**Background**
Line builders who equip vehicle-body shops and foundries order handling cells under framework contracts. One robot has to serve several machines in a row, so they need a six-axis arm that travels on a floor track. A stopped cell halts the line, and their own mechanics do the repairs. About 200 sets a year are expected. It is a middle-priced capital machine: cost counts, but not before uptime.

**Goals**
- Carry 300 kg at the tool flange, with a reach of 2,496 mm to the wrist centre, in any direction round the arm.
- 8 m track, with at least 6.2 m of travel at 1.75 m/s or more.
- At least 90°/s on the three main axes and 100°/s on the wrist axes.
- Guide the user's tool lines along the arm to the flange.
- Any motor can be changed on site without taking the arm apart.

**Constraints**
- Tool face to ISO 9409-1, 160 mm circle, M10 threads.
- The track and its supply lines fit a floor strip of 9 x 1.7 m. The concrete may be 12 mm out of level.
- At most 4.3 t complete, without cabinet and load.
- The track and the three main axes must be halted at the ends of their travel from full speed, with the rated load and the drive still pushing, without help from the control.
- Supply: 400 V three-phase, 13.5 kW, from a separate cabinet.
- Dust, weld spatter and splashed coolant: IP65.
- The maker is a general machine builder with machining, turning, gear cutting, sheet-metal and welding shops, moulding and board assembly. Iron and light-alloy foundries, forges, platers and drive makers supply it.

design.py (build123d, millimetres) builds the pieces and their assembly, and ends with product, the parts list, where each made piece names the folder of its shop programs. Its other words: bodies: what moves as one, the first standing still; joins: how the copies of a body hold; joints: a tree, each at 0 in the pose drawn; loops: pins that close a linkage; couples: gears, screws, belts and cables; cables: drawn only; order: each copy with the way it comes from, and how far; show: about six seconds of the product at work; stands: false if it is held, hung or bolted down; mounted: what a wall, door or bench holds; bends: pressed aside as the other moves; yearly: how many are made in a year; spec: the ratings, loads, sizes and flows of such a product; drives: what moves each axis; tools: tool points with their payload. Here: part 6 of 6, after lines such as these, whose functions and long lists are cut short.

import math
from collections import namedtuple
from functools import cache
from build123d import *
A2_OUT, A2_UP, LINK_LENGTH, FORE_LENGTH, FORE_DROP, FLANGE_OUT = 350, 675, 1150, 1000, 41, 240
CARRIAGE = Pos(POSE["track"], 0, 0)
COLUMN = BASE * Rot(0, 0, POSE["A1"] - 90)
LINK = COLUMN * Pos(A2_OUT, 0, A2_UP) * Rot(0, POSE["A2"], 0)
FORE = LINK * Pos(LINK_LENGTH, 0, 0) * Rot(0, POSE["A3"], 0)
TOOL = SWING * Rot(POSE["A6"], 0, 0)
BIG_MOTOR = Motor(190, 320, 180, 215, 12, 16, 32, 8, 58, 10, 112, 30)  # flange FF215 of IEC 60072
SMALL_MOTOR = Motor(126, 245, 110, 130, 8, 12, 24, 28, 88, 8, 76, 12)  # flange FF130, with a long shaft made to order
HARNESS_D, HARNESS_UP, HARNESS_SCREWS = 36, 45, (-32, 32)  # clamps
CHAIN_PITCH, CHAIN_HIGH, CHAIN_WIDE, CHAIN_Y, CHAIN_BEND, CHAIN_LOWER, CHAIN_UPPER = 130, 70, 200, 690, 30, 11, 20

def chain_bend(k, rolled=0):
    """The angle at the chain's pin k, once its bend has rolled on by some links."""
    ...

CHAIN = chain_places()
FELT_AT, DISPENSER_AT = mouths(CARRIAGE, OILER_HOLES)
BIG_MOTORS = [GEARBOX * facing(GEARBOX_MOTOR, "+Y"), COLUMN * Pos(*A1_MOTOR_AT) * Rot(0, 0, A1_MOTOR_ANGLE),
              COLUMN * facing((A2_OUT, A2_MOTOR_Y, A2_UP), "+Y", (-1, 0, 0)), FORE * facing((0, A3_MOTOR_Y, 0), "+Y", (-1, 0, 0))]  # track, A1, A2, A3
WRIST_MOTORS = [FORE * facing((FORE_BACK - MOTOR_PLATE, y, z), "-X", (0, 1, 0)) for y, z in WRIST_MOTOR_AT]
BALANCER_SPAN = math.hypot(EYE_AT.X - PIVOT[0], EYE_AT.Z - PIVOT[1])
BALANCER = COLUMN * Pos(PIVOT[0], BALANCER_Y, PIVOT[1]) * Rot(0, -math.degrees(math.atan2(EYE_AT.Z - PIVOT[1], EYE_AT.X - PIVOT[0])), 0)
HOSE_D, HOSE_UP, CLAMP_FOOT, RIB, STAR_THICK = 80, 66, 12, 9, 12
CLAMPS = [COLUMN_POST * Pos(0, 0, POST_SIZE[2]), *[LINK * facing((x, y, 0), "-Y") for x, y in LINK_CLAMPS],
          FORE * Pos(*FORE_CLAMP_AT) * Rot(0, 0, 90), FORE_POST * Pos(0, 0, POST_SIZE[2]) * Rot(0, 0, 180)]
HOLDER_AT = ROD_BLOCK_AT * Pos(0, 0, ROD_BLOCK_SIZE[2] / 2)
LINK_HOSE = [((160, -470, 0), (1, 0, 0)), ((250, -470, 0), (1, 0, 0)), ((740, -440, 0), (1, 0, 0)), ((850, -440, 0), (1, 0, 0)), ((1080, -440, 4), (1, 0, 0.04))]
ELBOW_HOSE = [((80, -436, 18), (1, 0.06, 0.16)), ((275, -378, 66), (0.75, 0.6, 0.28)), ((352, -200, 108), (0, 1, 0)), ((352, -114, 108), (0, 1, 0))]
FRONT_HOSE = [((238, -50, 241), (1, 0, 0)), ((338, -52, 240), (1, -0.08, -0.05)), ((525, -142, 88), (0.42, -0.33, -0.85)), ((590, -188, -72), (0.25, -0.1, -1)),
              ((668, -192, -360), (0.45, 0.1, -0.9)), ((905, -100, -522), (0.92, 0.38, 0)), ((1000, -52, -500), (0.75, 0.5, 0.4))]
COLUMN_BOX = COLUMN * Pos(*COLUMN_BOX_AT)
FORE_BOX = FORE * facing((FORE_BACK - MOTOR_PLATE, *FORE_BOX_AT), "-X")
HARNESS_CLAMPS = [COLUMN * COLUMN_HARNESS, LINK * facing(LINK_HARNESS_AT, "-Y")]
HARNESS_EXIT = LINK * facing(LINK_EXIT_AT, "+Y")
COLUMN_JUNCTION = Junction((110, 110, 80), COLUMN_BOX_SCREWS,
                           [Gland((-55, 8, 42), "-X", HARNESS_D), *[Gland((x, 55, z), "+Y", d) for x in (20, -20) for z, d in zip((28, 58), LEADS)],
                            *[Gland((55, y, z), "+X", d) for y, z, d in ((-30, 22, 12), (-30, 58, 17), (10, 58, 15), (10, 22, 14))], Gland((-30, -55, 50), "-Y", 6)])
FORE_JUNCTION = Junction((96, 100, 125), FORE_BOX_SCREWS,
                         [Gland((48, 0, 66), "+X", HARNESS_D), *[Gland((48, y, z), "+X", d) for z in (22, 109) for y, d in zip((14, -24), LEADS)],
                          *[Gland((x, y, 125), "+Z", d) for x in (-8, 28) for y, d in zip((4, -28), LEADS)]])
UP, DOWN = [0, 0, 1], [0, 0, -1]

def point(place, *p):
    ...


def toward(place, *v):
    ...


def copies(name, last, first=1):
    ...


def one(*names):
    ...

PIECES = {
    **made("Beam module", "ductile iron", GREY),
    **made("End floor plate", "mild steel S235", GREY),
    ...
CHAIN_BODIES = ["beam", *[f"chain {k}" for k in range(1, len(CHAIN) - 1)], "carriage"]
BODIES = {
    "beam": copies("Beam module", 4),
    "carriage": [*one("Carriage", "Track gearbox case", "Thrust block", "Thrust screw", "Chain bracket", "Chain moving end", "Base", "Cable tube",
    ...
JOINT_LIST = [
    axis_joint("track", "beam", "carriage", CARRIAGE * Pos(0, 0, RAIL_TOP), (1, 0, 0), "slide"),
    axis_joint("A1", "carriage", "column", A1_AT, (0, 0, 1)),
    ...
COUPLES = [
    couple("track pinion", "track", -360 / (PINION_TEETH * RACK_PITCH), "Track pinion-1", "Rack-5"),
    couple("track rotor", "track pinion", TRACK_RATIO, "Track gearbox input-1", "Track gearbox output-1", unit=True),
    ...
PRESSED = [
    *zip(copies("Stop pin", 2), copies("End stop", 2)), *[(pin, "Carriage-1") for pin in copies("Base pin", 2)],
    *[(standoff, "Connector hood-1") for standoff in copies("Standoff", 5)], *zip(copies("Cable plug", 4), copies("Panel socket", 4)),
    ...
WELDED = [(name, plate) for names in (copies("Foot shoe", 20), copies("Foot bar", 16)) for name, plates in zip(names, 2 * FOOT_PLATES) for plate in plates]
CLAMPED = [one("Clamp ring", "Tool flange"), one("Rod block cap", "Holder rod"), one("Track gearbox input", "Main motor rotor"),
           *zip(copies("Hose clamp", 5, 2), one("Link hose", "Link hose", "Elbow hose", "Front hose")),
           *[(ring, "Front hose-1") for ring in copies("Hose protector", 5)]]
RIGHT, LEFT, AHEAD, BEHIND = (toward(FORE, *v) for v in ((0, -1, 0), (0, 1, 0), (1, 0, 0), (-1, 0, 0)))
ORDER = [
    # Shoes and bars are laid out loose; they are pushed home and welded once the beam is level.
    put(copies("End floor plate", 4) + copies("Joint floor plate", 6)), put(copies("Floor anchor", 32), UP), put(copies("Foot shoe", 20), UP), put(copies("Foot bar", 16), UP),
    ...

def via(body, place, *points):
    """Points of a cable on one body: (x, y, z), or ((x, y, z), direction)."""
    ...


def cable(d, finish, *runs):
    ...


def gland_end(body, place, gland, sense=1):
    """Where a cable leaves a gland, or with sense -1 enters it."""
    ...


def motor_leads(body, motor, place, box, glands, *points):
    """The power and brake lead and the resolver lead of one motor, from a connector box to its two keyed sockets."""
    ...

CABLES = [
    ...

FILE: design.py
    # The harness of A3 to A6 is held by a gland at each end, a clamp on each side of A2, and the grommet before A3.
    cable(HARNESS_D, "black rubber", gland_end("column", COLUMN_BOX, COLUMN_JUNCTION.glands[0]), via("column", COLUMN, ((-520, -35, 630), DOWN)),
          via("column", HARNESS_CLAMPS[0], *[((x, 0, HARNESS_UP), (1, 0, 0)) for x in (-15, 15)]),
          via("column", COLUMN, ((-250, -200, 398), (0.6, -0.8, 0)), (-15, -335, 420), (190, -385, 540)),
          via("link arm", LINK, ((-85, -275, -25), (0.15, 1, 0.4))), via("link arm", HARNESS_CLAMPS[1], *[((x, 0, HARNESS_UP), (1, 0, 0)) for x in (-15, 15)]),
          via("link arm", LINK, ((485, -295, 0), (1, 0, 0))), via("link arm", HARNESS_EXIT, ((0, 0, -30), UP), ((0, 0, 20), UP)),
          # An arch of 1.5 m with both ends along A3, so that it twists little: at +155 degrees it needs 1.25 beside the motor, or 1.42 over it, with bends of 3 d.
          via("link arm", LINK, ((595, 510, 0), (0, 1, 0)), ((740, 675, 40), (1, 0, 0.27))),
          via("forearm", FORE, ((-258, 510, 80), (0, -1, 0))), gland_end("forearm", FORE_BOX, FORE_JUNCTION.glands[0], -1)),
    *motor_leads("forearm", BIG_MOTOR, BIG_MOTORS[3], FORE_BOX, FORE_JUNCTION.glands[1:3]),
    *motor_leads("forearm", SMALL_MOTOR, WRIST_MOTORS[0], FORE_BOX, FORE_JUNCTION.glands[5:7], *[FORE * Pos(p) for p in ((-470, 105, 65), (-455, 200, 45), (-370, 170, 35))]),
    *motor_leads("forearm", SMALL_MOTOR, WRIST_MOTORS[1], FORE_BOX, FORE_JUNCTION.glands[3:5], FORE * Pos(-315, 250, -45)),
    *motor_leads("forearm", SMALL_MOTOR, WRIST_MOTORS[2], FORE_BOX, FORE_JUNCTION.glands[7:9], FORE * Pos(-415, 185, 80), FORE * Pos(-385, 280, 5)),
    # From the gauge's contact along the barrel and past its pivot, where the cable hardly flexes, to the column's box
    cable(6, "black rubber", via("balancer barrel", BALANCER, ((305, -40, 43), (0, -1, -2)), ((250, -60, 0), (-1, 0, 0)), ((110, -60, 0), (-1, 0, 0))),
          via("column", COLUMN, ((-500, -305, 631), (-1, 0, 0)), ((-545, -250, 690), (0, 0.6, 0.8)), ((-440, -185, 770), (1, 0.2, 0))),
          gland_end("column", COLUMN_BOX, COLUMN_JUNCTION.glands[-1], -1)),
    cable(6, "white plastic", via("carriage", DISPENSER_AT, ((0, -12, 9), (0, -1, 0))),  # the oil line to the felt pinion
          via("carriage", CARRIAGE, ((50, 270, 335), (0, -1, 0))), via("carriage", FELT_AT, ((0, -9.5, 14), (0, 1, 0)))),
    # The hose where it flexes: across A2, A3 and the wrist. The user's tool lines inside it are left off
    cable(HOSE_D - 2, "black plastic", via("column", COLUMN, ((-290, -20, 590), (0, 1, 0)), ((-560, 160, 540), (-1, -0.2, -0.2)), ((-720, -150, 450), (0, -1, -0.2))),
          via("column", CLAMPS[0], ((-24, 0, HOSE_UP), (1, 0, 0)), ((24, 0, HOSE_UP), (1, 0, 0))),
          via("column", COLUMN, ((-170, -425, 325), (1, -0.1, 0))), via("link arm", LINK, LINK_HOSE[0])),
    cable(HOSE_D - 2, "black plastic", via("link arm", LINK, LINK_HOSE[-1]), via("forearm", FORE, ELBOW_HOSE[0])),
    cable(HOSE_D - 2, "black plastic", via("forearm", FORE, FRONT_HOSE[-1]), [["flange", point(HOLDER_AT, -108, 0, HOSE_UP), toward(FORE, 0.85, 0.43, 0.3)]],
          via("flange", HOLDER_AT, ((-20, 0, HOSE_UP), (1, 0, 0)))),
]


def drive(joint, motor, k, rated, peak, speed, **more):
    return {"joint": joint, "by": [f"{motor} motor stator-{k}", f"{motor} motor rotor-{k}"], "rated": rated, "peak": peak, "speed": speed, "brake": True, **more}


def travel(links, **turns):
    chain = {f"chain {k}": chain_bend(k, links) - chain_bend(k) for k in range(1, 21) if not (chain_bend(k) and chain_bend(k, 4))}
    return {"move": {"track": -2 * CHAIN_PITCH * links, **{axis: angle * links / 4 for axis, angle in turns.items()}, **chain}, "seconds": 0.35, "steady": True}


product = {
    "name": "Six-axis industrial robot arm, 300 kg, on a linear track",
    "yearly": 200,
    "pieces": PIECES,
    "bodies": BODIES,
    "joins": [[a, b, "press"] for a, b in PRESSED] + [[a, b, "clamp"] for a, b in CLAMPED]
             + [[bush, "A5 drive tube-1", "glue"] for bush in copies("Steady bush", 3)] + [[plate, "A1 buffer-1", "glue"] for plate in copies("Trailing stop", 2)]
             + [[a, b, "weld"] for a, b in WELDED],
    "joints": JOINT_LIST,
    "couples": COUPLES,
    "loops": [{"between": ["balancer rod", "link arm"], "at": point(BALANCER, BALANCER_SPAN, 0, 0), "axis": LEFT},
              {"between": CHAIN_BODIES[-2:], "at": point(CHAIN[-1]), "axis": [0, 1, 0]}],
    "bends": [one("Front hose", "Link arm")],
    # Weight and payload ask up to 11.8 kN m of A2; the counterbalance gives up to 8.5 and leaves the drive 6.0 at most.
    "drives": [drive("track", "Main", 1, 4500, 11000, 1960), drive("A1", "Main", 2, 5500, 13000, 105), drive("A2", "Main", 3, 7000, 17000, 101),
               drive("A3", "Main", 4, 4900, 12000, 107), drive("A4", "Wrist", 1, 1600, 4000, 122),
               drive("A5", "Wrist", 2, 1600, 4000, 113, **{"with": "A4"}), drive("A6", "Wrist", 3, 1000, 2500, 175, **{"with": "A5"})],
    "tools": [{"on": "Tool flange-1", "at": point(TOOL, FLANGE_OUT, 0, 0), "payload_kg": 300}],
    "cables": CABLES,
    "order": ORDER,
    "show": [{"move": {"A2": -75, "A3": 75, "A5": 60}, "seconds": 1.2},
             *[travel(links, A1=-60, A4=60, A6=120) for links in (1, 2, 3, 4)],
             {"move": {"A2": -35, "A3": 65, "A4": 8, "A5": 65}, "seconds": 1},
             {"move": {"A2": -60, "A3": 70, "A5": 85}, "seconds": 0.7},
             *[travel(links, A1=-60, A6=120) for links in (3, 2, 1, 0)],
             {"move": {"A2": 0, "A3": 0, "A4": 0, "A5": 0}, "seconds": 1}],
    "stands": False,
    # The second tray and the floor's box have concrete screws of their own, which are left off
    "mounted": [*copies("End floor plate", 4), *copies("Joint floor plate", 6), *copies("Floor anchor", 32), *copies("Chain tray", 2),
                *copies("Chain anchor", 2), "Floor connector box-1"],
    "spec": {"grams": 3720000, "volts": 400, "watts": 13500, "ip": 65, "mates": [["Tool flange-1", "PCD 160"]],
             "loads": [{"on": "Tool flange-1", "newtons": 2940, "way": DOWN, "at": point(TOOL, FLANGE_OUT, 0, 0)}]},
}
